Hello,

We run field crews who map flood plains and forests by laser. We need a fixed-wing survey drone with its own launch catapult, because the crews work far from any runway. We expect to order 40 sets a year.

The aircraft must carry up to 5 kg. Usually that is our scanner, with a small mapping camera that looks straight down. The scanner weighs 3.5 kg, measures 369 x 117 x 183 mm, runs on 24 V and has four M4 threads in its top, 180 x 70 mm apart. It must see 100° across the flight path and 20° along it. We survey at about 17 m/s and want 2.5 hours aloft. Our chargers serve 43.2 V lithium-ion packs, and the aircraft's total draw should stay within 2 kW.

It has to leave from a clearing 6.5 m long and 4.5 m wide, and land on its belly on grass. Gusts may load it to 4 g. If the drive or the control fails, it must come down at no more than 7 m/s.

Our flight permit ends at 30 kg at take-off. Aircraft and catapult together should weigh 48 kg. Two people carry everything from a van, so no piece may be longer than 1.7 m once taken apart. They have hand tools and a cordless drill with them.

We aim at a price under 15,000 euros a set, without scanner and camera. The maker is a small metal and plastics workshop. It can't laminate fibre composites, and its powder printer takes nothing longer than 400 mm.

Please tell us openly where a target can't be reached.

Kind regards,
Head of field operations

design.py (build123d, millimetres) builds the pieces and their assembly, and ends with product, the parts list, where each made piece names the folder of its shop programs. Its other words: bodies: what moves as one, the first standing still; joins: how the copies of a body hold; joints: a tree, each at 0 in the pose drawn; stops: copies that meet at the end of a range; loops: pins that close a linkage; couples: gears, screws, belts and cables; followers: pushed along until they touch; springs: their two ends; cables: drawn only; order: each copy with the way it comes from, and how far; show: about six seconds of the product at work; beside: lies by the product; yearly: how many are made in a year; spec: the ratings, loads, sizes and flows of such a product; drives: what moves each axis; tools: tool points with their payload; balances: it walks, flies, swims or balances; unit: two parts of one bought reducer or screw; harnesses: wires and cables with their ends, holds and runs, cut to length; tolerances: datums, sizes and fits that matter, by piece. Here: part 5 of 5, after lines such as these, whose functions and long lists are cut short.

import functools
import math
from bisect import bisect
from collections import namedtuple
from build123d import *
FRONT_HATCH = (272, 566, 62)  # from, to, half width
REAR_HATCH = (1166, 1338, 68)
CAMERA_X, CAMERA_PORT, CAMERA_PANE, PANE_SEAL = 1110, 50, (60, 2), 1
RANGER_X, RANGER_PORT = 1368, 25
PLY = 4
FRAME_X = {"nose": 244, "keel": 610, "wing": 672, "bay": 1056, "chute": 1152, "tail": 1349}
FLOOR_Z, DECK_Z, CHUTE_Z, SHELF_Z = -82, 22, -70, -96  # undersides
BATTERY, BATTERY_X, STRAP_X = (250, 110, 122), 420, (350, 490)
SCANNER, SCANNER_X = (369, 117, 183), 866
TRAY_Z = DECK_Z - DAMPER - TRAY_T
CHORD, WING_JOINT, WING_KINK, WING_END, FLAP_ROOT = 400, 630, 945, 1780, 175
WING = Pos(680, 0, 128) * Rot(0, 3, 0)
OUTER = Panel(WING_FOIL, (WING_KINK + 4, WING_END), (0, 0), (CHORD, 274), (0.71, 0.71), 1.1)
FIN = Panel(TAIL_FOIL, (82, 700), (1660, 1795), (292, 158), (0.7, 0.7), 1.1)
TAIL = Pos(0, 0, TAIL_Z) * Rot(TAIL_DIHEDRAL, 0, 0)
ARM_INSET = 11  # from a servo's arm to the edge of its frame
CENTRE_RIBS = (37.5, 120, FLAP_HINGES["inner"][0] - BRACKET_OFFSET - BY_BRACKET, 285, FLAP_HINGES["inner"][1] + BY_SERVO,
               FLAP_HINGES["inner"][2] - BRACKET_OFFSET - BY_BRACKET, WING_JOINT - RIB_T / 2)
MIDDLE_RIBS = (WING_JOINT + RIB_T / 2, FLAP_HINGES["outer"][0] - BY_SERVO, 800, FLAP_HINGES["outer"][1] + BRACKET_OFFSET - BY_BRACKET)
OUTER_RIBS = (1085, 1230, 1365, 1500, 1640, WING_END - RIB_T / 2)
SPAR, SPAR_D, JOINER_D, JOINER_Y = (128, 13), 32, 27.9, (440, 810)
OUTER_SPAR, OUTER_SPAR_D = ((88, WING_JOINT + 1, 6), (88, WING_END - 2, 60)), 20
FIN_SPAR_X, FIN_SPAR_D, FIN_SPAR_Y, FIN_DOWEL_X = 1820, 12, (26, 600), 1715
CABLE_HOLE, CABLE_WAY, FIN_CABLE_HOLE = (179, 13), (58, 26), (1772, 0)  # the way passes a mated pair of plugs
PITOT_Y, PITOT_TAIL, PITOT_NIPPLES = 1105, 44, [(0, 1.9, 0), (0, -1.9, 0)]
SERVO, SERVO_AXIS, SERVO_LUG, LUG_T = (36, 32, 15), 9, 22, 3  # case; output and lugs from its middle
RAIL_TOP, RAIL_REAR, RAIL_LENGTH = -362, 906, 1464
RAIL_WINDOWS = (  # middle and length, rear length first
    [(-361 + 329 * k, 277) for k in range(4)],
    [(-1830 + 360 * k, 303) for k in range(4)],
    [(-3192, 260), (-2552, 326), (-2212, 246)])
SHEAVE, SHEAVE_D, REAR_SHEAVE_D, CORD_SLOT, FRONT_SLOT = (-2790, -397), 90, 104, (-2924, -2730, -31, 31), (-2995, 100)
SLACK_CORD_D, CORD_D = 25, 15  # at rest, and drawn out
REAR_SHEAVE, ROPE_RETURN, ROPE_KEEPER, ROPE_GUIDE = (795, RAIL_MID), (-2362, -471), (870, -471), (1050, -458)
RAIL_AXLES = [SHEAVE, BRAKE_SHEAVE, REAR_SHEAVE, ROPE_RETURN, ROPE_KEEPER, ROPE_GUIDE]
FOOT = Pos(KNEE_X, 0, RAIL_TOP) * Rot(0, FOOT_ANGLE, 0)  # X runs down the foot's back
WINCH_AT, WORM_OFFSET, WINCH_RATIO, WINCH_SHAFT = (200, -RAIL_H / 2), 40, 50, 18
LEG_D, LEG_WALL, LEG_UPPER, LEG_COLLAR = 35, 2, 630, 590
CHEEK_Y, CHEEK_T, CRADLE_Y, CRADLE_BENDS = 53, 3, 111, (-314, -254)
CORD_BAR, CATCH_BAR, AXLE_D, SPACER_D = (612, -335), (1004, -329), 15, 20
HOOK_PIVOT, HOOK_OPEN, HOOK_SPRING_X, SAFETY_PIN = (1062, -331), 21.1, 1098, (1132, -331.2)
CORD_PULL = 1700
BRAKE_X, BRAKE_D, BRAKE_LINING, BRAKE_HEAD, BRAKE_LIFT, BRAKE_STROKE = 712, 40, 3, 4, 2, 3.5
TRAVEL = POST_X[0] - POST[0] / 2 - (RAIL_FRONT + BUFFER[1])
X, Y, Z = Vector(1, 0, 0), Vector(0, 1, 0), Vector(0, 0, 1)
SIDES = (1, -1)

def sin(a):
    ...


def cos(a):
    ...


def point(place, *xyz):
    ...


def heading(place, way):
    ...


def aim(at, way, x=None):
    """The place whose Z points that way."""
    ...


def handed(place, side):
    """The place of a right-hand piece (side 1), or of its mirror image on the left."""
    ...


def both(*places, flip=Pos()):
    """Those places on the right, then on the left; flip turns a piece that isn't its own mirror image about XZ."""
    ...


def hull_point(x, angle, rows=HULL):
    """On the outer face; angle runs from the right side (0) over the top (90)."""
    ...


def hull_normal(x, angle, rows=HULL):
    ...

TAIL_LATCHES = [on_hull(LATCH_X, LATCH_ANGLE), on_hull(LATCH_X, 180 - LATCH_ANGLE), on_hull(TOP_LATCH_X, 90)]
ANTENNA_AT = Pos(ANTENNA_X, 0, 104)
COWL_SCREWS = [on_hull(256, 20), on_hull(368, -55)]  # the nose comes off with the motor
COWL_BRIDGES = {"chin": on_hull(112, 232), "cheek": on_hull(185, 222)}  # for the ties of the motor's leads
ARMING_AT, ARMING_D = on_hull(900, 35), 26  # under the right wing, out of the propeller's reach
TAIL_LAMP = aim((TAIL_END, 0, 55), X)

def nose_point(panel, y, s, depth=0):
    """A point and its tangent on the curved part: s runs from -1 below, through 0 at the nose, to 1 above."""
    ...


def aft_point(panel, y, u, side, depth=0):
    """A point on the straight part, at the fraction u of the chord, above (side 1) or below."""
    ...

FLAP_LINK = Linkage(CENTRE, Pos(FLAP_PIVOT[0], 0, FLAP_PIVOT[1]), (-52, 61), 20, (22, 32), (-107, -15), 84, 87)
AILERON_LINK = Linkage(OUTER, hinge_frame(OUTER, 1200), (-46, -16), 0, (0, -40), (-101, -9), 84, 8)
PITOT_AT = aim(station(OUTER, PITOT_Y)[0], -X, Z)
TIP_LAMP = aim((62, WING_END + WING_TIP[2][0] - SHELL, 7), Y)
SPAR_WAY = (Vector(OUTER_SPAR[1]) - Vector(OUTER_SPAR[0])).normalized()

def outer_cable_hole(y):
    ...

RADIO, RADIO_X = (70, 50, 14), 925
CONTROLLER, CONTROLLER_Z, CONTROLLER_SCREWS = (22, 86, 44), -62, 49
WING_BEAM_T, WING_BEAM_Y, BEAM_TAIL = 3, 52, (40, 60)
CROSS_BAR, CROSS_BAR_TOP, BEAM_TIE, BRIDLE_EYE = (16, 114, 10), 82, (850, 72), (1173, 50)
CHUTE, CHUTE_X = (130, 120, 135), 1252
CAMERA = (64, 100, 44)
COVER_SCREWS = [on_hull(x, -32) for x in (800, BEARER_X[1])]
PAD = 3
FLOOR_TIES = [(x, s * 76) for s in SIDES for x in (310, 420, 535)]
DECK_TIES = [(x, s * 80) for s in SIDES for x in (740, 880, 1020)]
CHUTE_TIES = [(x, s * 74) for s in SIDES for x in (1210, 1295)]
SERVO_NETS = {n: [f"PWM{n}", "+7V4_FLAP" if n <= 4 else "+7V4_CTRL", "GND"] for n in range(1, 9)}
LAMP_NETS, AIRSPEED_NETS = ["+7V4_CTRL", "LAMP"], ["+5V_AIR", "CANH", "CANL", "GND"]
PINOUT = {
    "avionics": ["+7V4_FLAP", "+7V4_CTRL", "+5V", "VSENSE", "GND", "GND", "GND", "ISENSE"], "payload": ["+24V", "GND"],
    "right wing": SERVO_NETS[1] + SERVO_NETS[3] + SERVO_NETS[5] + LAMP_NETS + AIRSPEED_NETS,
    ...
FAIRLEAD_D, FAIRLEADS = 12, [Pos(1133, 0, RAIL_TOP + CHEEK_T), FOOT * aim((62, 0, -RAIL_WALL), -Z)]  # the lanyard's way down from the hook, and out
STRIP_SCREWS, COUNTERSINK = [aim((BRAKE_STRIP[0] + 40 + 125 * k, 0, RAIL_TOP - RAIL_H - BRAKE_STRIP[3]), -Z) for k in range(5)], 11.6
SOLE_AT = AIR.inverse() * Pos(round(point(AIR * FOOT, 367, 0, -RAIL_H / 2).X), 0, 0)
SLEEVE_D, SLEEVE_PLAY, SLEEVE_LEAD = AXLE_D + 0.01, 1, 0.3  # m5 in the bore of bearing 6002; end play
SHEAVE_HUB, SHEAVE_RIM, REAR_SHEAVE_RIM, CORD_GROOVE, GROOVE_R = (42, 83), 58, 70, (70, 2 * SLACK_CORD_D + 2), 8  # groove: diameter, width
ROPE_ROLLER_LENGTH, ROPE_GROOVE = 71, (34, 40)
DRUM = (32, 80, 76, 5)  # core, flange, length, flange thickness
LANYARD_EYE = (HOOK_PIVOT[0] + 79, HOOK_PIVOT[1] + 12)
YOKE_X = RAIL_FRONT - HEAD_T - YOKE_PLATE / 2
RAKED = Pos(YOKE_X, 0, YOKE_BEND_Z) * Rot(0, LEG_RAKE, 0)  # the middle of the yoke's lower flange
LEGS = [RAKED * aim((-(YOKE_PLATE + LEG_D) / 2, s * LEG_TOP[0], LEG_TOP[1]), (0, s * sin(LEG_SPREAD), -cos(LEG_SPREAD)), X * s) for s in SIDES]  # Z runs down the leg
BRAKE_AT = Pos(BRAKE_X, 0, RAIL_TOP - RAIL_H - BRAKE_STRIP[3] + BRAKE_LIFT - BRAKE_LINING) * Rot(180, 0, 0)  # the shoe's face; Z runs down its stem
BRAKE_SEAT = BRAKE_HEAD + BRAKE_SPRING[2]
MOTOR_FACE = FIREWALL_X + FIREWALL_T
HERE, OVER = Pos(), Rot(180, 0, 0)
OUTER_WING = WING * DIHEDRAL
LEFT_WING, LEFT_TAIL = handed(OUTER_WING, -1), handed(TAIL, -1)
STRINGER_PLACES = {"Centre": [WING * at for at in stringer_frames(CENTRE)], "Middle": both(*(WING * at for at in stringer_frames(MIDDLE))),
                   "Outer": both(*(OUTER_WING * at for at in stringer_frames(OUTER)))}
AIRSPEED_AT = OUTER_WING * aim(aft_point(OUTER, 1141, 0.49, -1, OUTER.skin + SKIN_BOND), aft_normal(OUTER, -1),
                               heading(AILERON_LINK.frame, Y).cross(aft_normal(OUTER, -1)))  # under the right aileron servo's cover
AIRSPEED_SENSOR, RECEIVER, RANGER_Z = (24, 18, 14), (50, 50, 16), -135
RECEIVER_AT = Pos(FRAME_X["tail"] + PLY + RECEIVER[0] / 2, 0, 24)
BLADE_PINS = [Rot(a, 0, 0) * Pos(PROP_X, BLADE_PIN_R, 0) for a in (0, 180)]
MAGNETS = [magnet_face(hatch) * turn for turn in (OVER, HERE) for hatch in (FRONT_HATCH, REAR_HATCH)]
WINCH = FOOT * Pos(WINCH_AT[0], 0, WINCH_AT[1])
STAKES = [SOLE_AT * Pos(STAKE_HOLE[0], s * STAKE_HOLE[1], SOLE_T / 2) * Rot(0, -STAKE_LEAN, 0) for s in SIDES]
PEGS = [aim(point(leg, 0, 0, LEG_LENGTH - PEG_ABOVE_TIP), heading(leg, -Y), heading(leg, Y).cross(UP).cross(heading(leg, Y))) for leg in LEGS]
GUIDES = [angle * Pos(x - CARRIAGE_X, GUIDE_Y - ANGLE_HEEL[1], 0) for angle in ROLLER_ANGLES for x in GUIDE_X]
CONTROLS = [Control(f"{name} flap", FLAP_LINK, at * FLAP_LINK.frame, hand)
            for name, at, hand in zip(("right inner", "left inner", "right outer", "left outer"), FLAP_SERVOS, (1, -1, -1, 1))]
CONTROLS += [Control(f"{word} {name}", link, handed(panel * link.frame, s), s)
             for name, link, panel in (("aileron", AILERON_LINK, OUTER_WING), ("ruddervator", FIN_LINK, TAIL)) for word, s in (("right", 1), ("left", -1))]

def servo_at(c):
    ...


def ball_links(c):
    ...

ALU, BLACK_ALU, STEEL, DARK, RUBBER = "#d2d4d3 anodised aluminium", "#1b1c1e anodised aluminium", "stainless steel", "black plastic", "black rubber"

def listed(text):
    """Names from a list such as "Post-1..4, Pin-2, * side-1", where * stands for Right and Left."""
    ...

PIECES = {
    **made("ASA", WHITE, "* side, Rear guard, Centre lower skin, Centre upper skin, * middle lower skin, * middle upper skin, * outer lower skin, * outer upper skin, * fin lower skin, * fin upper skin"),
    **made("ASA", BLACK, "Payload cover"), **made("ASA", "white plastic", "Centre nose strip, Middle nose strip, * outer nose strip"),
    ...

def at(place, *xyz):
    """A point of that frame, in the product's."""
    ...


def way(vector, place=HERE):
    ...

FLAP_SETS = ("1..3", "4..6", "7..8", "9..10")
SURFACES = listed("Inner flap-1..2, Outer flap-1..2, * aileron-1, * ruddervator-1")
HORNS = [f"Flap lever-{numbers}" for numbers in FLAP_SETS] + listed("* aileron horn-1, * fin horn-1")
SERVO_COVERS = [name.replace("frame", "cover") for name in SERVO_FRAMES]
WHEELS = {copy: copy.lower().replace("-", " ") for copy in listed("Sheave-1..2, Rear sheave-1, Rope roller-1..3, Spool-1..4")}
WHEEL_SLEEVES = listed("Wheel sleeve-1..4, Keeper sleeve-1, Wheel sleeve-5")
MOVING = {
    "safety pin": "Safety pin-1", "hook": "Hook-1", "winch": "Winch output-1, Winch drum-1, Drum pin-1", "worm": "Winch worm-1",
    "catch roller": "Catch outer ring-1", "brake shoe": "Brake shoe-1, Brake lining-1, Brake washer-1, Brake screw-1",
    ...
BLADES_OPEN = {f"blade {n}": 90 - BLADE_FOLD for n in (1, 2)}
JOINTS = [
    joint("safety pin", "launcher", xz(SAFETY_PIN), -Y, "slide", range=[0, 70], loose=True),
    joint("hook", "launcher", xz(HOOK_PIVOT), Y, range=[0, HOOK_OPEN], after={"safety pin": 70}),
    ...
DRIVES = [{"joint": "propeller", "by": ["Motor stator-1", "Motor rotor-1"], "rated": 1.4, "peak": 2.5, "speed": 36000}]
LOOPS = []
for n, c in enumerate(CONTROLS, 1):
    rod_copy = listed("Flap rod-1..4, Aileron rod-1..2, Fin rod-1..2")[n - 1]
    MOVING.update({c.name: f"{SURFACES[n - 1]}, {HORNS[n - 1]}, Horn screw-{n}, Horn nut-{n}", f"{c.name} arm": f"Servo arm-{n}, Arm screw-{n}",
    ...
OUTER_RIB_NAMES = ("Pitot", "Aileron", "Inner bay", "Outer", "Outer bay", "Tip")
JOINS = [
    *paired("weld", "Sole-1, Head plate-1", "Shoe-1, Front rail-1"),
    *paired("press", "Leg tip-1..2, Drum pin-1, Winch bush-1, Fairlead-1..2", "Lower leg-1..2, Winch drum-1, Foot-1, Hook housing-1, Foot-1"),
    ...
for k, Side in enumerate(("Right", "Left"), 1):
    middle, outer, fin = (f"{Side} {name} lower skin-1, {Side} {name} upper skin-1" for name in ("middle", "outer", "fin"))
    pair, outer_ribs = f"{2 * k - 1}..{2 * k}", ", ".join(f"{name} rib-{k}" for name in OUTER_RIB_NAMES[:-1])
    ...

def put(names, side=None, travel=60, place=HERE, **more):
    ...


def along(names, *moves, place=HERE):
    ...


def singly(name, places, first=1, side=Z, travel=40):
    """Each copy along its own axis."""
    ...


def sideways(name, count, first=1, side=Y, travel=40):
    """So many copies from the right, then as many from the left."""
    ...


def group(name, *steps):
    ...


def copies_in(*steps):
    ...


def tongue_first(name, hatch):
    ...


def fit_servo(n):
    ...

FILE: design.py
def hang_surface(n):
    c, (rod_copy, *links) = CONTROLS[n - 1], listed(MOVING[f"{CONTROLS[n - 1].name} rod"])
    if n <= 4:
        numbers = FLAP_SETS[n - 1]
        hinge = [put(f"Flap bracket-{numbers}", -Z, 60, c.at), put(f"@{c.name}", X, 80, c.at), put(f"Flap screw-{numbers}", Y * c.hand, 30), put(f"Flap nut-{numbers}", -Y * c.hand, 20)]
    else:
        hinge = [put(listed("Aileron hinge-1..2, Ruddervator hinge-1..2")[n - 5], Z, 20, c.at), put(f"@{c.name}", -Z, 60, c.at)]
    return [group(c.name, put(SURFACES[n - 1]), put(HORNS[n - 1], -Z, 30, c.at)), *hinge,
            group(f"{c.name} rod", put(rod_copy), *(put(link, -X, 20, place) for link, place in zip(links, ball_links(c)))),
            *(put(name, Y * s * c.hand, 20, c.at) for name, s in ((f"@{c.name} rod", 1), (f"Arm screw-{n}, Horn screw-{n}", 1), (f"Horn nut-{n}", -1))),
            put(SERVO_COVERS[n - 1], Z, 20, c.at)]


def outer_panel(k, Side):
    s = SIDES[k - 1]
    out, panel, spar = Y * s, handed(OUTER_WING, s), handed(WING * aim(OUTER_SPAR[0], SPAR_WAY), s)
    return group(
        f"{Side} panel", put(f"Outer spar-{k}"), put(f"Root rib-{k}", Z, 1200, spar), put(f"Tongue-{k}", out),
        *(put(name, Z, 1200, spar) for name in listed(f"Spar link-{k}, Servo rib-{k}, Joiner rib-{k}, Spar link-{k + 2}, Hinge rib-{k}, {Side} kink rib-1")),
        *(put(f"{name} rib-{k}", Z, 1200, spar) for name in OUTER_RIB_NAMES),
        put(f"Joiner-{k}", -out, 200), put(f"Middle web-{k}, Outer web-{k}", X, 30, WING),
        put(f"{Side} middle lower skin-1", -Z, 60, WING), put(f"{Side} outer lower skin-1", -Z, 60, panel), *fit_servo(k + 2), *fit_servo(k + 4),
        put(f"Middle nose strip-{k}", Z, 60, WING), put(f"{Side} outer nose strip-1", Z, 60, panel),
        *singly("Middle stringer", STRINGER_PLACES["Middle"])[2 * k - 2:2 * k], singly("Outer stringer", STRINGER_PLACES["Outer"])[k - 1],
        *[put("Pitot block-1, Airspeed sensor-1", Z, 60, panel), put("Pitot probe-1", -X, 50, panel)] * (s > 0),
        put(f"{Side} middle upper skin-1", Z, 60, WING), put(f"{Side} outer upper skin-1", Z, 60, panel),
        group(f"{Side} tip", put(f"{Side} wing tip-1"), put(f"{Side} tip lens-1", out, 40, panel), put(f"Lamp-{k}", -out, 70, panel)), put(f"@{Side} tip", out, 30, panel),
        *hang_surface(k + 2), *hang_surface(k + 4))


def tail_panel(k, Side):
    out, panel = Y * SIDES[k - 1], handed(TAIL, SIDES[k - 1])
    return group(
        f"{Side} fin", put(f"Fin spar-{k}"), put(f"Fin root rib-{k}, Fin middle rib-{k}, Fin outer rib-{k}", out, 560, panel),
        put(f"Tongue-{k + 2}, Fin dowel-{k}", out, 50, panel), put(f"Fin web-{k}", X, 30, panel), put(f"{Side} fin lower skin-1", -Z, 40, panel), *fit_servo(k + 6),
        put(f"Fin inner nose strip-{k}, Fin outer nose strip-{k}", Z, 40, panel), put(f"{Side} fin upper skin-1", Z, 40, panel), put(f"Fin tip-{k}", out, 20, panel), *hang_surface(k + 6))


def front_leg(k):
    leg = LEGS[k - 1]
    return [group(f"leg {k}", put(f"Upper leg-{k}"), put(f"Leg plug-{k}", -Z, 130, leg), put(f"Leg collar-{k}", Z, 80, leg), put(f"Lower leg-{k}", Z, 400, leg), put(f"Leg tip-{k}", Z, 40, leg),
                  put(f"Index plunger-{k}", -Y, 30, leg), put(f"Leg knob-{k}", Y, 30, leg)),
            put(f"@leg {k}", -X, 40, RAKED), put(f"Leg screw-{2 * k - 1}..{2 * k}", -X, 70, RAKED), put(f"Leg nut-{2 * k - 1}..{2 * k}", X, 20, RAKED)]


def wheel(n, *between):
    copy, body = list(WHEELS.items())[n - 1]
    first, second = (put(f"Wheel inner ring-{k}, Wheel outer ring-{k}", Y * s, 20) for k, s in zip((2 * n - 1, 2 * n), SIDES))
    return group(body, put(copy), first, *between, second)


def rail_wheel(n, *moves):
    """On the bench, the sleeve is pressed into the first bearing over an anvil that sets its depth, and the second bearing goes on by both rings at once.
    The wheel then enters by a window or the rail's end; its axle slips through the walls."""
    fitted = wheel(n, put(WHEEL_SLEEVES[n - 1], -Y, 100))
    return [fitted, along(f"@{fitted['group']}", *moves), put(f"Rail axle-{n}", Y, 100),
            *(put(f"Rail axle {name}-{k}", Y * s, 30) for k, s in zip((n, n + len(RAIL_AXLES)), SIDES) for name in ("washer", "screw"))]


CARRIAGE = group(
    "carriage",
    *(group(f"{Side} cheek", put(f"{Side} cradle-1"), put(f"Post-{2 * k - 1}..{2 * k}, Roller angle-{2 * k - 1}..{2 * k}", Y * s),
            put(f"Post screw-{8 * k - 7}..{8 * k}", -Y * s), put(f"Post nut-{8 * k - 7}..{8 * k}, Angle rivet-{6 * k - 5}..{6 * k}", Y * s),
            *(step for n in range(4 * k - 3, 4 * k + 1) for step in (
                put(f"Guide roller-{n}", Y * s), put(f"Roller screw-{n}", -Z, 30, GUIDES[n - 1]), put(f"Roller nut-{n}", Z, 15, GUIDES[n - 1]))))
      for k, Side, s in ((1, "Right", 1), (2, "Left", -1))),
    group("brake", put("Brake shoe-1"), put("Brake lining-1", Z), *(put(f"Brake {name}-1", -Z) for name in ("spring", "bridge", "washer", "screw"))),
    put("@Right cheek"), put("Carriage axle-1..5, Bearer-1..2", -Y), put("@brake", -Y), put("Axle screw-1..4, Bar screw-1, Bridge screw-1..2, Bearer rivet-1..4", Y),
    *(step for n in range(1, 5) for step in (wheel(len(RAIL_AXLES) + n), put(f"@spool {n}", -Y, 120))),
    group("catch bar", put("Carriage axle-6"), put("Catch inner ring-1, Catch outer ring-1", Y, 70), *sideways("Catch spacer", 1, travel=60)), put("@catch bar", X), put("Bar screw-2", Y),
    put("@Left cheek", -Y), put("Axle screw-5..8, Bar screw-3..4, Bridge screw-3..4, Bearer rivet-5..8", -Y), put("Belly pad-1..2", Z))
REAR_END = group(
    "rear end", put("Foot-1"), put("Gusset-1..2", -X, 120, FOOT), put("Gusset rivet-1..4", Y), put("Gusset rivet-9..12", -Y),
    along("Winch bush-1", Y * -15, X * 120, place=FOOT), along("Fairlead-2", Z * -15, X * -90, place=FOOT),
    group("gearbox", put("Winch housing-1, Winch output-1, Winch worm-1, Winch cap-1")),
    put("Winch drum-1", X, 160, FOOT), put("@gearbox", -Y, 110), put("Drum pin-1", Z, 100, FOOT), put("Winch screw-1..4", -Y, 30),
    along("Winch nut-1..2", Y * 15, X * 60, place=FOOT), along("Winch nut-3..4", Y * 15, X * -160, place=FOOT),
    put("Shoe plate-1..2", X, 50, FOOT), *sideways("Shoe rivet", 2),
    group("knee", put("Knee-1"), put("Hook housing-1", Z), put("Housing rivet-1..3, Fairlead-1", Z), *rail_wheel(6, -X * 180)),
    put("@knee", -X, 120), put("Gusset rivet-5..8", Y), put("Gusset rivet-13..16", -Y),
    group("shoe", put("Sole-1"), put("Shoe-1", Z, 30, SOLE_AT)), put("@shoe", X, 60, FOOT),
    *sideways("Joint knob", 1, 5), put("Toggle latch-3, Toggle catch-3", Y), put("Toggle latch-4, Toggle catch-4", -Y), *sideways("Toggle rivet", 4, 5))
LAUNCHER = [
    put("Front rail-1"), put("Brake strip-1", -Z), put("Strip screw-1..5", -Z),
    *(along(f"Strip nut-{n}", Z * 60, X * (min((x - screw.position.X for x, _ in RAIL_WINDOWS[2]), key=abs)), Y * 100) for n, screw in enumerate(STRIP_SCREWS, 1)),
    *rail_wheel(1, -Z * 35, X * 238, Y * 100), *rail_wheel(2, -Z * 35, -X * 306, Y * 100), *rail_wheel(4, Z * 39, X * 150, Y * 100), put("Head plate-1", -X), put("Buffer-1..2", X, 20),
    put("Leg yoke-1", -X), put("Yoke screw-1..2", -X), *front_leg(1), *front_leg(2),
    put("Splice plate-2, Splice plate-4", X), put("Splice screw-7..8", Y), put("Splice screw-17..18", -Y),
    put("Middle rail-1", X), put("Splice screw-5..6", Y), put("Splice screw-15..16", -Y),
    put("Splice plate-1, Splice plate-3", X), put("Splice screw-3..4", Y), put("Splice screw-13..14", -Y),
    put("Rear rail-1", X), *rail_wheel(3, X * 180),
    put("Knee splice-1..2", X, 100), put("Splice screw-1..2, Splice screw-9..10", Y), put("Splice screw-11..12, Splice screw-19..20", -Y), *rail_wheel(5, Z * 20, X * 170),
    CARRIAGE, put("@carriage", X, 450), REAR_END, put("@rear end", X, 130),
    *sideways("Joint knob", 2), *(put(f"Toggle latch-{n}, Toggle catch-{n}", X, 150) for n in (1, 2)), *sideways("Toggle screw", 2), *sideways("Toggle rivet", 2), put("Hook spring-1", Z),
    group("hook", put("Hook axle-1"), put("Hook-1", Y), *sideways("Hook spacer", 1)), put("@hook", Z), *sideways("Hook screw", 1), put("Safety pin-1", -Y, 70),
    *singly("Ground stake", STAKES, travel=300), *singly("Leg peg", PEGS, travel=300)]
FUSELAGE = [
    put("Wing frame-1"), put("Battery floor-1", -X), put("Nose frame-1", -X), put("Keel frame-1, Launch beam-1", -Z), put("Battery stop-1, Front stop-1, Battery pad-1..2", Z),
    put("Beam screw-1..4, Stop screw-1..3", Z), put("Stop nut-1..3", -Z, 20), put("Battery sling-1..2", -Z, 150), put("Crush keel-1..2", -Z),
    *(put(name, X, 140) for name in listed("Snubber-3, Wing hardpoint-1, Snubber-1, Deck-1, * wing beam-1, Bay frame-1, Camera shelf-1, Chute frame-1, Riser plate-1, Chute floor-1, Tail frame-1")),
    put("Snubber-2", -X), put("Cross bar-1", Y, 130), put("Foot screw-1..6", Z), put("Foot nut-1..6", -Z, 20),
    put("Hardpoint screw-1..2, Riser screw-1..4", X), put("Hardpoint nut-1..2, Riser nut-1..4", -X, 20),
    put("Standoff-1..8, Radio-1", Z), put("Standoff screw-1..8", -Z, 20), put("Power board-1, Autopilot board-1", Z), put("Board screw-1..8", Z, 20),
    *sideways("Wing pin", 1, side=-Y, travel=20), *sideways("Wing pin nut", 1, travel=20),
    put("Motor controller-1", -X), put("Controller screw-1..2, Satellite receiver-1, Rangefinder-1", X, 20), put("Controller nut-1..2", -X, 30),
    put("Camera-1", Z, 280), put("Camera screw-1..2", -Z, 20), put("Parachute-1", Z, 180), put("Parachute screw-1..4", -Z, 20),
    *(group(f"{Side} half", put(f"{Side} longeron-1"), *singly("Cover insert", both(*COVER_SCREWS)[n - 1:n + 1], n), put(f"{Side} side-1", Y * s, 120),
            put(f"{Side} front lap-1, {Side} rear lap-1", -Y * s, 120), *[put("Arming socket-1", -Z, 120, ARMING_AT)] * (s > 0))
      for Side, s, n in (("Right", 1, 1), ("Left", -1, 3))),
    *(group(name, put(f"{name}-1"), put(f"Hatch magnet-{n}", -Z, 20, MAGNETS[n - 1])) for n, name in enumerate(("Front coaming", "Rear coaming", "Front hatch", "Rear hatch"), 1)),
    *(group(name, put(f"{name}-1"), *singly("Cowl insert", both(*COWL_SCREWS))[k::2]) for k, name in enumerate(("Cowl ring", "Front guard"))), put("@Cowl ring", Z, 180),
    put("@Right half", Y, 130), put("@Front coaming", -Y, 180), put("@Rear coaming", -Y, 180), put("@Left half", -Y, 130), *sideways("Launch lug", 1),
    group("nose", put("Nose cowl-1"), put("Nose cover-1", Z), put("Firewall-1", X, 330), put("Motor stator-1, Motor rotor-1", X, 360), put("Motor screw-1..4", -X)),
    group("rear guard", put("Rear guard-1"), put("Pane seal-1", Z, 110), put("Camera pane-1", Z, 110)),
    put("@Front guard", -Z, 90), put("@rear guard", -Z, 90), put("Front skid-1, Rear skid-1", -Z), put("@nose", -X, 200), *singly("Cowl screw", both(*COWL_SCREWS)),
    group("rear saddle", put("Rear saddle-1"), put("Antenna socket-1", -Z)), put("Front saddle-1", Z, 100), put("@rear saddle", Z),
    group("tail cone", put("Tail root-1"), put("Lamp-3", X), put("Tail lens-1", X), put("Tail cone-1", -X), *singly("Latch insert", TAIL_LATCHES)),
    *singly("Side latch plate", TAIL_LATCHES[:2]), put("Top latch plate-1", Z), put("@tail cone", X, 100), *singly("Latch screw", TAIL_LATCHES),
    group("payload", put("Payload tray-1"), put("Damper-1..4", Z), put("Tray screw-1..4", -Z), put("Scanner-1", -Z), put("Scanner screw-1..4", Z)),
    put("@payload", -Z, 240), put("Deck screw-1..4", Z, 160),
    group("cover", put("Payload cover-1"), put("Cover rib-1..2, Window frame-1", Z, 80), put("Scanner pane-1", Z)), put("@cover", -Z, 90), *singly("Cover screw", both(*COVER_SCREWS)),
    group("propeller", put("Propeller yoke-1"), *sideways("Blade", 1), *singly("Blade screw", BLADE_PINS), *singly("Blade nut", BLADE_PINS, side=-Z)),
    put("@propeller", -X), put("Propeller nut-1", -X), put("Yoke set screw-1", Z), put("Spinner-1", -X), put("Spinner screw-1..2", -X)]
CENTRE_WING = group(
    "centre wing", put("Centre spar-1"),
    *(put(names, Y * s, 640) for k, s in enumerate(SIDES, 1) for names in (f"Centre rib-{7 * k - 6}", f"Spar lug-{k}", f"Centre rib-{7 * k - 5}..{7 * k}")),
    put("Centre web-1", X, 30, WING), *singly("Centre stringer", STRINGER_PLACES["Centre"]),
    put("Dowel block-1, Tongue socket-1..2, Boom hardpoint-1..4", Z, 60, WING), put("Centre lower skin-1", -Z, 60, WING), *fit_servo(1), *fit_servo(2),
    put("Centre nose strip-1..2", Z, 60, WING), put("Centre edge-1", X, 60, WING), put("Centre upper skin-1", Z, 60, WING), put("Wing dowel-1..2", -X), *hang_surface(1), *hang_surface(2))
AIRCRAFT = group(
    "aircraft", *FUSELAGE, CENTRE_WING, along("@centre wing", X * 58, Z * 150), put("Wing screw-1, Antenna-1", Z),
    outer_panel(1, "Right"), put("@Right panel", Y, 220), outer_panel(2, "Left"), put("@Left panel", -Y, 220), put("Panel lock screw-1..2", Z, 40, WING),
    tail_panel(1, "Right"), put("@Right fin", Y, 80, TAIL), tail_panel(2, "Left"), put("@Left fin", -Y, 80, LEFT_TAIL), *singly("Fin lock screw", both(TAIL)),
    put("Battery-1", Z, 190), put("Battery strap-1..2", in_place="threaded"),
    tongue_first("@Front hatch", FRONT_HATCH), tongue_first("@Rear hatch", REAR_HATCH), put("Arming plug-1", Z, 30, ARMING_AT))
BODIES = {name: listed(copies) for name, copies in MOVING.items()}
BODIES = {"launcher": ["Rear rail-1"], **{g["group"]: [c for c in copies_in(g) if c not in sum(BODIES.values(), [])] for g in (CARRIAGE, AIRCRAFT)}, **BODIES}


# ======== Cords
def cord(d, finish, *points):
    return {"d": d, "finish": finish, "through": [[body, at(HERE, *p), way(w)] for body, p, w in points]}


def on_launcher(place, p, direction=X):
    return "launcher", tuple(point(place, *p)), heading(place, direction)


def round_wheel(centre, r, *angles, y=0):
    """Points of a cord on a wheel whose axis is Y; the angles run from aft (0) over the top (90)."""
    turn = 1 if angles[-1] > angles[0] else -1
    return [("launcher", (centre[0] + r * cos(a), y, centre[1] + r * sin(a)), (-turn * sin(a), 0, turn * cos(a))) for a in angles]


# Two latex cords in open braid, 25 mm thick and 3.6 m long when slack, run from spliced eyes on the carriage's bar round the front and rear sheaves.
# At 0.63 MPa of shear modulus they give CORD_PULL at 2.85 times their length. Their braids taper into a polyethylene rope in whipped splices, no
# thicker than the cords, which pass the rear sheave as the winch draws them 6.65 m. Rope and cords are drawn taut, and couple no joints
ROPE_D, CORD_END, WHIPPING, TAPER = 4, (-2200, -453), 50, 70
CORD_R, ROPE_R = (CORD_GROOVE[0] + CORD_D) / 2, (ROPE_GROOVE[0] + ROPE_D) / 2
CORD_Y = [s * (CORD_D + 1) / 2 for s in SIDES]


def past_cord_end(by, y=0):
    return "launcher", (CORD_END[0] - by, y, CORD_END[1]), -X


CORDS = [
    # The parachute's bridle: two aramid legs of 9 kN, spliced in sleeves through the wing beams' eyes. The canister's screws bear only the canister
    *(cord(5, "yellow fabric", ("aircraft", (BRIDLE_EYE[0], s * (WING_BEAM_Y + 6), BRIDLE_EYE[1]), -Y * s), ("aircraft", (BRIDLE_EYE[0], s * (WING_BEAM_Y - 4), BRIDLE_EYE[1]), -Y * s),
           *(("aircraft", (x, s * y, CHUTE_Z + PLY + CHUTE[2] + 2.5), X) for x, y in ((CHUTE_X - 62, 28), (CHUTE_X, 3)))) for s in SIDES),
    *(cord(CORD_D, RUBBER, ("carriage", (CORD_BAR[0] - AXLE_D / 2, y, CORD_BAR[1]), -X), *round_wheel(SHEAVE, CORD_R, 90, 135, 180, 225, 270, y=y),
           ("launcher", (ROPE_RETURN[0], y, -433), X), *round_wheel(REAR_SHEAVE, CORD_R, 90, 45, 0, -45, -90, y=y), past_cord_end(0, y)) for y in CORD_Y),
    *(cord(CORD_D, "white fabric", past_cord_end(0, y), past_cord_end(WHIPPING, y)) for y in CORD_Y),
    *(cord(ROPE_D, "black fabric", past_cord_end(WHIPPING, y), past_cord_end(WHIPPING + TAPER)) for y in CORD_Y),
    cord(ROPE_D, "grey fabric", past_cord_end(WHIPPING + TAPER), *round_wheel(ROPE_RETURN, ROPE_R, 90, 135, 180, 225, 270), *round_wheel(ROPE_KEEPER, ROPE_R, 270, 286),
         *round_wheel(ROPE_GUIDE, ROPE_R, 106, 60), on_launcher(WINCH, (0, 0, (DRUM[0] + ROPE_D) / 2))),
    cord(12, RUBBER, on_launcher(LEGS[0], (0, -LEG_D / 2 - 6, 130), -Z), ("launcher", (YOKE_X, 52, RAIL_TOP + 2), (0, -1, 1)), ("launcher", (YOKE_X, 0, RAIL_TOP + 10), -Y),  # the legs' strap
         ("launcher", (YOKE_X, -52, RAIL_TOP + 2), (0, -1, -1)), on_launcher(LEGS[1], (0, -LEG_D / 2 - 6, 130), Z)),
    cord(ROPE_D, "black fabric", ("hook", (LANYARD_EYE[0], 0, LANYARD_EYE[1] - 8), -Z), *(on_launcher(fairlead, (0, 0, -3), -Z) for fairlead in FAIRLEADS),  # the lanyard
         on_launcher(FOOT, (110, 0, 14)), on_launcher(FOOT, (330, 0, 12)), on_launcher(SOLE_AT, (220, -20, 2)), on_launcher(SOLE_AT, (620, 60, 2)))]


# ======== Wiring
# 43.2 V, 40 A fuse: battery > power board > arming plug > motor controller (25 A, 33 A peak) > motor. Pulling the arming plug cuts the drive.
# The four converters take the battery's current ahead of that fuse, each through a fuse of its own:
# 7.4 V, 5 A "FLAP": power board > autopilot > wing looms > servos 1 to 4. Their encoders and drivers are inside them. It is the autopilot's second supply.
# 7.4 V, 5 A "CTRL": likewise to servos 5 to 8, and to the three lamps, which the autopilot switches.
# 5 V, 5 A: autopilot, and through its resetting fuses radio, satellite receiver, rangefinder and airspeed sensor.
# 24 V, 5 A: power board > scanner > camera.
# The parachute needs none of these: it fires on the autopilot's command, when the autopilot's pulses stop, or when it senses a fall.
def end(copy, by, p, out, place=HERE, **more):
    return {"on": copy, "by": by, "at": at(place, *p), "out": way(out, place), **{k: way(v, place) if k == "row" else v for k, v in more.items()}}


def inline(mate, by, p, out, place=HERE):
    return {"body": "aircraft", "by": by, "at": at(place, *p), "out": way(out, place), "row": way(Z.cross(out), place), "mates": mate}


def on_board(board, number, **more):
    return {"board": f"{board} board-1", "ref": f"J{number}", **more}


def tie(copy, p, direction=X, place=HERE):
    return {"tie": copy, "at": at(place, *p), "along": way(direction, place)}


def dab(copy, p, direction, place=HERE):
    return {"by": "glue", "on": copy, "at": at(place, *p), "along": way(direction, place)}


def tray_ties(name, copy, z, spots, side, lift):
    """Named from the front: name1, name2 and so on."""
    return {f"{name}{n}": tie(copy, (x, y, z + PLY + lift)) for n, (x, y) in enumerate((p for p in spots if p[1] * side > 0), 1)}


def on_frame(name, y, z):
    """Silicone holds the bundle on a window's edge."""
    return {"frame": dab(f"{name.capitalize()} frame-1", (FRAME_X[name] + PLY / 2, y, z), X)}


CORE_D, JACKET = {0.14: 0.85, 0.25: 1.0, 0.34: 1.15, 0.5: 1.35}, 0.2  # insulated cores by their section in mm2


def cable(nets, a, b, first=(1, 1), mm2=0.14, amps=0.3):
    """A thin-walled aircraft cable, pin for pin from those first pins on; the fine ones carry data and are screened."""
    screened, signals = mm2 < 0.2, iter(("white", "green", "yellow", "blue", "grey"))
    cores = [[net, str(first[0] + k), str(first[1] + k), *(("black", amps) if net == "GND" else ("red", amps) if net[0] == "+" else (next(signals), 0.05))] for k, net in enumerate(nets)]
    d = round(1.2 * CORE_D[mm2] * len(nets) ** 0.5 + 2 * JACKET * (1 + screened), 1)
    return [{"kind": f"{len(nets)}x{mm2} {'screened ' * screened}PTFE cable", "d": d, "from": a, "to": b, "cores": cores}]


def servo_cable(n, a, first):
    return cable(SERVO_NETS[n], a, f"servo{n}", (first, 1), 0.34, 1.2)


def servo_lead(n):
    c = CONTROLS[n - 1]
    return {f"servo{n}": end(f"Servo-{n}", "JST XH 3", (-SERVO_AXIS, -c.hand * (SERVO[1] + 4), 1), -Y * c.hand, servo_at(c), row=X)}


def servo_exit(n):
    c = CONTROLS[n - 1]
    return at(servo_at(c), -SERVO_AXIS, -c.hand * (c.link.width - ARM_INSET), 1)


def harness(name, after, ends, holds, runs, cover=None, **leads):
    """Points of a run are lists in the product's frame, or tuples in the aircraft's."""
    runs = [[at(HERE, *p) if isinstance(p, tuple) else p for p in run] for run in runs]
    return {"name": name, "after": after, "ends": ends, "holds": holds, "runs": [{"via": run, "cover": cover} if cover else run for run in runs], **leads}


def wing_looms(k, Side):
    """Three lengths: from the autopilot to the wing's seat, through the centre wing, and in the outer panel."""
    s = SIDES[k - 1]
    outer, nets = handed(OUTER_WING, s), PINOUT[f"{Side.lower()} wing"]
    plug, joint_at = f"Micro-Fit 2x{(len(nets) - 2) // 2}", (CABLE_HOLE[0], s * (WING_JOINT - 22), CABLE_HOLE[1])
    seat_plug, seat_at = f"Micro-Fit 2x{(len(nets) + 1) // 2}", (930, s * 26, 54)
    rib_hole = lambda y, x=158: at(WING, x, s * y, CABLE_HOLE[1])
    on_spar = lambda copy, d, y: tie(copy, (SPAR[0] + d / 2 + 3, s * y, SPAR[1]), Y, WING)
    on_skin = lambda y: dab(f"{Side} outer lower skin-1", tuple(handed(Pos(aft_point(OUTER, y, 0.44, -1, 3.6)), s).position), Y, outer)
    outer_hole = lambda n, aft=-18: at(outer, outer_cable_hole(OUTER_RIBS[n])[0] + aft, s * OUTER_RIBS[n], outer_cable_hole(OUTER_RIBS[n])[1] - 3)
    onward = lambda a, b, first: cable(nets[3:11], a, b, (4, first), 0.34, 1.2) + cable(nets[11:], a, b, (12, first + 8), 0.14, 0.1) * (s > 0)
    pigtail = harness(
        f"{Side} seat", "Board screw-1", {"board": on_board("Autopilot", k + 1), "seat": inline(f"{Side} wing.seat", seat_plug, seat_at, -X)},
        {"beam": tie(f"{Side} wing beam-1", (BEAM_TIE[0], s * (WING_BEAM_Y - 4), BEAM_TIE[1] - 6))}, [["board", 72, "beam", 80, "seat"]],
        cables=cable(nets[:3], "board", "seat", mm2=0.34, amps=1.2) + onward("board", "seat", 4))
    centre = harness(
        f"{Side} wing", f"Servo screw-{2 * k}",
        {"seat": inline(f"{Side} seat.seat", seat_plug, seat_at, X), **servo_lead(k), "joint": inline(f"{Side} panel.joint", plug, joint_at, -Y * s, WING)},
        {name: on_spar("Centre spar-1", SPAR_D, y) for name, y in (("root", 82), ("branch", 235), ("last", 365))},
        [["seat", 310, (992, s * 26, 76), (935, s * 12, 96), at(WING, 175, s * 12, -6), rib_hole(CENTRE_RIBS[0]), "root", 165, rib_hole(CENTRE_RIBS[1]), rib_hole(CENTRE_RIBS[2]),
          "branch", 140, rib_hole(CENTRE_RIBS[3]), "last", 305, rib_hole(CENTRE_RIBS[4], 168), at(WING, 255, s * 500, 9), "joint"],
         ["branch", 170, rib_hole(CENTRE_RIBS[3], 190), servo_exit(k), f"servo{k}"]],
        cables=servo_cable(k, "seat", 1) + onward("seat", "joint", 1))
    panel = harness(
        f"{Side} panel", "Pitot probe-1" if s > 0 else f"Servo screw-{2 * k + 8}",
        {"joint": inline(f"{Side} wing.joint", plug, joint_at, Y * s, WING), **servo_lead(k + 2), **servo_lead(k + 4),
         "lamp": end(f"Lamp-{k}", "solder", (0, 0, -1), -Z, handed(OUTER_WING * TIP_LAMP, s), row=X, pitch=2.5)},
        {"root": on_spar(f"Joiner-{k}", JOINER_D, 720), "branch": on_skin(1020), "middle": on_skin(1300), "last": on_skin(1570)},
        [["joint", 115, rib_hole(MIDDLE_RIBS[1], 170), "root", 315, rib_hole(MIDDLE_RIBS[2]), rib_hole(MIDDLE_RIBS[3], 165), rib_hole(WING_KINK, 166), "branch"],
         ["branch", 295, outer_hole(0, -25), at(outer, 148, s * 1180, 6), outer_hole(1, -26), "middle", 285, outer_hole(2), outer_hole(3), "last", 300, outer_hole(4), outer_hole(5), "lamp"],
         ["root", 185, at(WING, 190, s * 775, 8), servo_exit(k + 2), f"servo{k + 2}"], ["branch", 155, outer_hole(0, 10), servo_exit(k + 4), f"servo{k + 4}"]],
        cables=servo_cable(k + 2, "joint", 1) + servo_cable(k + 4, "joint", 4) + cable(LAMP_NETS, "joint", "lamp", (7, 1), 0.25, 0.02))
    if s > 0:
        panel["ends"]["airspeed"] = end("Airspeed sensor-1", "JST PH 4", (0, -AIRSPEED_SENSOR[1] / 2, 10), -Y, AIRSPEED_AT, row=X)
        panel["runs"].append(["branch", 120, outer_hole(0, -10), "airspeed"])
        panel["cables"] += cable(AIRSPEED_NETS, "joint", "airspeed", (9, 1), 0.14, 0.1)
    return [pigtail, centre, panel]


def fin_lead(k, Side):
    s = SIDES[k - 1]
    fin = handed(TAIL, s)
    on_skin = nose_point(FIN, 165, -0.62, FIN.skin + 1.8)[0]
    return harness(f"{Side} fin", f"Servo screw-{2 * k + 12}", {"root": inline(f"Tail cone.{Side}", FIN_PLUG, (FIN_CABLE_HOLE[0], s * FIN_PLUG_Y, 0), Y * s, fin), **servo_lead(k + 6)},
                   {"skin": dab(f"{Side} fin lower skin-1", (on_skin.X, s * on_skin.Y, on_skin.Z), Y, fin)},
                   [["root", 135, at(fin, FIN_CABLE_HOLE[0], s * (FIN.y[0] + 4), 0), at(fin, 1728, s * 122, -2), "skin", 75, servo_exit(k + 6), f"servo{k + 6}"]], cables=servo_cable(k + 6, "root", 1))


def air_hose(name, nipple, port, length):
    ends = {"probe": end("Pitot probe-1", "fitting", (*nipple[:2], -PITOT_TAIL), -Z, OUTER_WING * PITOT_AT),
            "sensor": end("Airspeed sensor-1", "fitting", (-AIRSPEED_SENSOR[0] / 2, port, 10), -X, AIRSPEED_AT)}
    return harness(name, "Pitot probe-1", ends, {}, [["probe", length, "sensor"]], cables=[{"kind": "PU hose 3x1.8", "d": 3, "from": "probe", "to": "sensor"}])


def heavy(net, a, b, colour, amps=25, size="AWG12"):
    return [net, a, b, f"{size} {colour} silicone", amps]


FIN_PLUG, FIN_PLUG_Y, TAIL_PLUG = "JST SM 3", 58, (1440, -30, -10)  # the plugs of all field joints are keyed, and latch
CONTROLLER_TOP = Pos(FRAME_X["nose"] - 9, 0, CONTROLLER_Z + CONTROLLER[2] / 2)
RADIO_AT, SCANNER_TOP = Pos(RADIO_X, 0, DECK_Z + PLY + RADIO[2] / 2), Pos(702, 0, TRAY_Z - 8)

HARNESSES = [
    harness("Battery lead", "Board screw-1", {"board": on_board("Power", 1, keyed="male contacts; the motor's are female"), "pack": end("Battery-1", "XT60 2", (525, 30, FLOOR_Z + PLY + PAD + BATTERY[2]), Z, row=Y)}, {},
            [["board", 225, (610, 20, 30), (570, 30, 72), "pack"]], wires=[heavy("GND", "board.1", "pack.1", "black", 29), heavy("BAT", "board.2", "pack.2", "red", 29)]),
    harness("Motor supply", "Controller nut-1",
            {"board": on_board("Power", 2, keyed="female contacts"), "arming": end("Arming socket-1", "solder", (-ARMING_D / 2, 0, -11), -X, ARMING_AT, row=Y, pitch=7),
             "controller": end("Motor controller-1", "lead", (0, 25, 0), Z, CONTROLLER_TOP, row=Y, pitch=6)},
            {**tray_ties("floor", "Battery floor-1", FLOOR_Z, FLOOR_TIES, 1, 4.5), **on_frame("wing", 71, 40), "fork": {"at": at(HERE, 606, 84, -28), "along": way((1, 0, 1))},
             "nose": on_frame("nose", 66, 5)["frame"], **tray_ties("deck", "Deck-1", DECK_Z, DECK_TIES[:1], 1, 4.5)},
            [["board", 105, (645, 66, -4), "fork", 95, "floor3", 118, "floor2", 113, "floor1", 115, (280, 70, -32), "nose", 110, (212, 45, 5), "controller"],
             ["fork", 105, "frame", 72, "deck1", 175, (775, 80, 50), (830, 86, 48), "arming"]],
            wires=[heavy("GND", "board.1", "controller.1", "black"), heavy("MOTOR", "board.2", "arming.1", "red"), heavy("ARMED", "arming.2", "controller.2", "red")]),
    harness("Phases", "Motor screw-1",
            {"motor": end("Motor stator-1", "lead", (MOTOR_FACE + 6, 0, -25), (0.5, 0, -0.87), row=Y, pitch=4),
             "controller": end("Motor controller-1", "MR60 3", (FRAME_X["nose"] - CONTROLLER[0], 0, CONTROLLER_Z), -X, row=Y)},
            {name: tie("Nose cowl-1", (0, 0, -10), X, bridge) for name, bridge in COWL_BRIDGES.items()},
            [["motor", 64, "chin", 87, "cheek", 135, (200, -36, -70), "controller"]], cover="braid",  # slack to draw the nose off, out of the rotor's reach
            wires=[heavy(net, f"motor.{n}", f"controller.{n}", colour, size="AWG14") for n, (net, colour) in enumerate(zip("UVW", ("blue", "yellow", "orange")), 1)]),
    harness("Throttle", "Controller nut-1",
            {"board": on_board("Autopilot", 5), "controller": end("Motor controller-1", "lead", (0, -30, 0), Z, CONTROLLER_TOP, row=Y, pitch=1.3)},
            {**tray_ties("floor", "Battery floor-1", FLOOR_Z, FLOOR_TIES, -1, 1.5), **tray_ties("deck", "Deck-1", DECK_Z, DECK_TIES[3:4], -1, 1.5), **on_frame("wing", -72, 37.5)},
            [["board", 105, (762, -52, 52), "deck1", 72, "frame", 195, (600, -84, -20), "floor3", 118, "floor2", 113, "floor1", 150, (285, -68, -50), (250, -48, -10), "controller"]],
            cables=cable(PINOUT["throttle"], "board", "controller", amps=0.05)),
    harness("Avionics supply", "Board screw-1", {"power": on_board("Power", 3), "board": on_board("Autopilot", 1)}, on_frame("wing", 58, 39.5),
            [["power", 150, (638, 35, 10), "frame", 135, (700, 50, 47), (728, 28, 72), "board"]], cables=cable(PINOUT["avionics"], "power", "board", mm2=0.5, amps=3)),
    harness("Scanner supply", "Board screw-1", {"power": on_board("Power", 4), "scanner": end("Scanner-1", "push-pull 2", (0, -18, 0), Z, SCANNER_TOP)}, on_frame("wing", -56, 38),
            [["power", 110, (650, -54, 15), "frame", 115, (702, -50, 46), (712, -34, 66), "scanner"]], cables=cable(PINOUT["payload"], "power", "scanner", mm2=0.5, amps=2.6)),
    harness("Scanner data", "Deck screw-1", {"board": on_board("Autopilot", 6), "scanner": end("Scanner-1", "push-pull 5", (0, 12, 0), Z, SCANNER_TOP)}, {},
            [["board", 85, (725, 0, 62), "scanner"]], cables=cable(PINOUT["scanner"], "board", "scanner", amps=0.05)),
    harness("Camera lead", "Camera screw-1",
            {"camera": end("Camera-1", "USB-C", (CAMERA_X, 0, SHELF_Z + PLY + CAMERA[2]), Z, row=Y), "scanner": end("Scanner-1", "USB-C", (1018, 0, TRAY_Z - 50), Z, row=Y)}, {},
            [["camera", 150, (1090, 0, 4), (1058, 0, -2), "scanner"]], cables=[{"kind": "USB cable", "d": 3, "from": "camera", "to": "scanner", "amps": 1.2}]),
    harness("Radio lead", "Board screw-1", {"board": on_board("Autopilot", 7), "radio": end("Radio-1", "JST GH 6", (-RADIO[0] / 2, 4, 0), -X, RADIO_AT, row=Y)}, {},
            [["board", 84, (850, 4, 64), "radio"]], cables=cable(PINOUT["radio"], "board", "radio", amps=0.4)),
    harness("Antenna lead", "Board screw-1", {"radio": end("Radio-1", "SMA", (RADIO[0] / 2, 0, 0), X, RADIO_AT), "antenna": end("Antenna socket-1", "SMA", (0, 0, -15), -Z, ANTENNA_AT)},
            on_frame("bay", 20, 37.6),
            [["radio", 90, "frame", 140, (1115, 25, 25), "antenna"]], cables=[{"kind": "coax RG316", "d": 2.5, "from": "radio", "to": "antenna"}]),
    harness("Sensors", "Parachute screw-1",
            {"gnss": on_board("Autopilot", 8), "range": on_board("Autopilot", 9),
             "receiver": end("Satellite receiver-1", "JST GH 7", (0, 10, 0), -Z, RECEIVER_AT, row=X), "ranger": end("Rangefinder-1", "JST GH 4", (RANGER_X + 5, 0, RANGER_Z + 30), Z, row=X)},
            {**tray_ties("deck", "Deck-1", DECK_Z, DECK_TIES[1:3], 1, 3), **tray_ties("floor", "Chute floor-1", CHUTE_Z, CHUTE_TIES, 1, 3), **on_frame("chute", 83, -20)},
            [["gnss", 114, (842, 52, 54), "deck1", 143, "deck2", 165, (1058, 72, 44), "frame", 80, "floor1", 88, "floor2", 155, (1351, 52, -22), "receiver"],
             ["range", 105, (828, 60, 52), "deck1"], ["floor2", 175, (1351, 50, -34), (1374, 20, -60), "ranger"]],
            cables=cable(PINOUT["receiver"], "gnss", "receiver") + cable(PINOUT["rangefinder"], "range", "ranger")),
    harness("Tail", "Parachute screw-1",
            {"board": on_board("Autopilot", 4), "trigger": on_board("Autopilot", 10), "joint": inline("Tail cone.joint", "Micro-Fit 2x4", TAIL_PLUG, -X),
             "chute": end("Parachute-1", "JST GH 2", (CHUTE_X - CHUTE[0] / 2, -30, 40), -X, row=Y)},
            {**tray_ties("deck", "Deck-1", DECK_Z, DECK_TIES[4:], -1, 3), **tray_ties("floor", "Chute floor-1", CHUTE_Z, CHUTE_TIES, -1, 3), **on_frame("chute", -82.5, -20)},
            [["board", 150, (838, -30, 70), (846, -54, 50), "deck1", 143, "deck2", 165, (1058, -72, 44), "frame", 80, "floor1", 88, "floor2", 185, (1351, -52, -25), "joint"],
             ["trigger", 105, (828, -60, 52), "deck1"], ["deck2", 210, (1058, -64, 46), (1120, -50, 5), "chute"]],
            cables=cable(PINOUT["tail"], "board", "joint", mm2=0.34, amps=1.2) + cable(PINOUT["parachute"], "trigger", "chute")),
    harness("Tail cone", "Lamp-3",
            {"joint": inline("Tail.joint", "Micro-Fit 2x4", TAIL_PLUG, X), "lamp": end("Lamp-3", "solder", (0, 0, 0), -Z, TAIL_LAMP, row=X, pitch=1.3),
             **{Side: inline(f"{Side} fin.root", FIN_PLUG, (FIN_CABLE_HOLE[0], s * FIN_PLUG_Y, 0), -Y * s, handed(TAIL, s)) for Side, s in (("Right", 1), ("Left", -1))}},
            {"floor": dab("Tail root-1", tuple(hull_point(1640, 270) - hull_normal(1640, 270) * 3.6), (0.96, 0, 0.29))},
            [["joint", 330, (1520, 35, 30), "floor"], ["floor", 355, (FIN_SPAR_X, 0, 16), (1920, 0, 52), "lamp"], ["floor", 270, (1755, 8, 45), "Right"], ["floor", 270, (1755, -8, 45), "Left"]],
            cables=[*cable(SERVO_NETS[7], "joint", "Right", (1, 1), 0.34, 1.2), *cable(SERVO_NETS[8], "joint", "Left", (4, 1), 0.34, 1.2),
                   *cable(LAMP_NETS, "joint", "lamp", (7, 1), 0.25, 0.02)]),
    fin_lead(1, "Right"), fin_lead(2, "Left"), *wing_looms(1, "Right"), *wing_looms(2, "Left"),
    air_hose("Pitot hose", PITOT_NIPPLES[0], 4, 140), air_hose("Static hose", PITOT_NIPPLES[1], -4, 135)]


def stick(roll, pitch, flaps):
    """Angles of all control surfaces."""
    return {c.name: flaps if c.link is FLAP_LINK else roll * c.hand if c.link is AILERON_LINK else pitch for c in CONTROLS}


product = {
    "name": "Fixed-wing laser survey drone on its catapult",
    "yearly": 40,
    "pieces": PIECES, "bodies": BODIES, "joins": JOINS, "joints": JOINTS, "loops": LOOPS, "drives": DRIVES, "balances": True,
    "tools": [{"on": "Payload tray-1", "at": at(HERE, SCANNER_X, 0, TRAY_Z), "payload_kg": 5}],
    "stops": [{"joint": "carriage", "at": 0, "between": ["Catch spacer-1", "Hook housing-1"]}, {"joint": "carriage", "at": TRAVEL, "between": ["Post-1", "Buffer-1"]},
              {"joint": "aircraft", "at": 0, "between": ["Launch lug-1", "Right cradle-1"]},
              {"joint": "brake shoe", "at": 0, "between": ["Brake washer-1", "Brake bridge-1"]}, {"joint": "brake shoe", "at": BRAKE_STROKE, "between": ["Brake shoe-1", "Brake bridge-1"]},
              {"joint": "hook", "at": 0, "between": ["Hook-1", "Catch outer ring-1"]}, {"joint": "hook", "at": HOOK_OPEN, "between": ["Hook-1", "Hook housing-1"]}],
    "couples": [{"follows": "winch", "drive": "worm", "ratio": 1 / WINCH_RATIO, "between": ["Winch output-1", "Winch worm-1"], "unit": True}],
    "springs": [{"copy": "Hook spring-1", "from": ["launcher", at(HERE, HOOK_SPRING_X, 0, RAIL_TOP + CHEEK_T)], "to": ["hook", at(HERE, HOOK_SPRING_X, 0, HOOK_PIVOT[1])]},
                {"copy": "Brake spring-1", "from": ["carriage", at(BRAKE_AT, 0, 0, BRAKE_SEAT)], "to": ["brake shoe", at(BRAKE_AT, 0, 0, BRAKE_HEAD)]}],
    "followers": [{"joint": "brake shoe", "between": ["Brake lining-1", "Brake strip-1"], "toward": -1}],
    "cables": CORDS, "harnesses": HARNESSES,
    "tolerances": {name: {"features": [{"at": [SLEEVE_D / 2, 0, 0], "size": [-0.003, 0.005], "ra": 0.4}]} for name in ("Wheel sleeve", "Keeper sleeve")},
    "beside": listed("Ground stake-1..2, Leg peg-1..2"),  # driven into the ground through the holes of sole and legs, and joined to nothing
    "order": [*LAUNCHER, AIRCRAFT, along("@aircraft", -X * 90, Z * 300)],
    "show": [{"move": stick(20, -25, 30), "seconds": 0.9}, {"move": stick(-20, 25, 0), "seconds": 0.9}, {"move": stick(0, -8, 12), "seconds": 0.6},
             {"move": {"worm": 3600}, "seconds": 0.6}, {"move": {"safety pin": 70}, "seconds": 0.4}, {"move": BLADES_OPEN, "seconds": 0.4},
             {"move": {"hook": HOOK_OPEN, "propeller": 720}, "seconds": 0.6, "steady": True},
             {"move": {"carriage": TRAVEL, "propeller": 2880}, "seconds": 1.5, "steady": True},
             {"move": {"aircraft": 1200, "propeller": 3960, **stick(0, 0, 0)}, "seconds": 0.7, "steady": True}],
    "spec": {"grams": 48000,
             "volts": 43.2, "watts": 2000, "loads": [{"on": lug, "newtons": CORD_PULL / 2, "way": way(-X)} for lug in listed("Launch lug-1..2")]}}
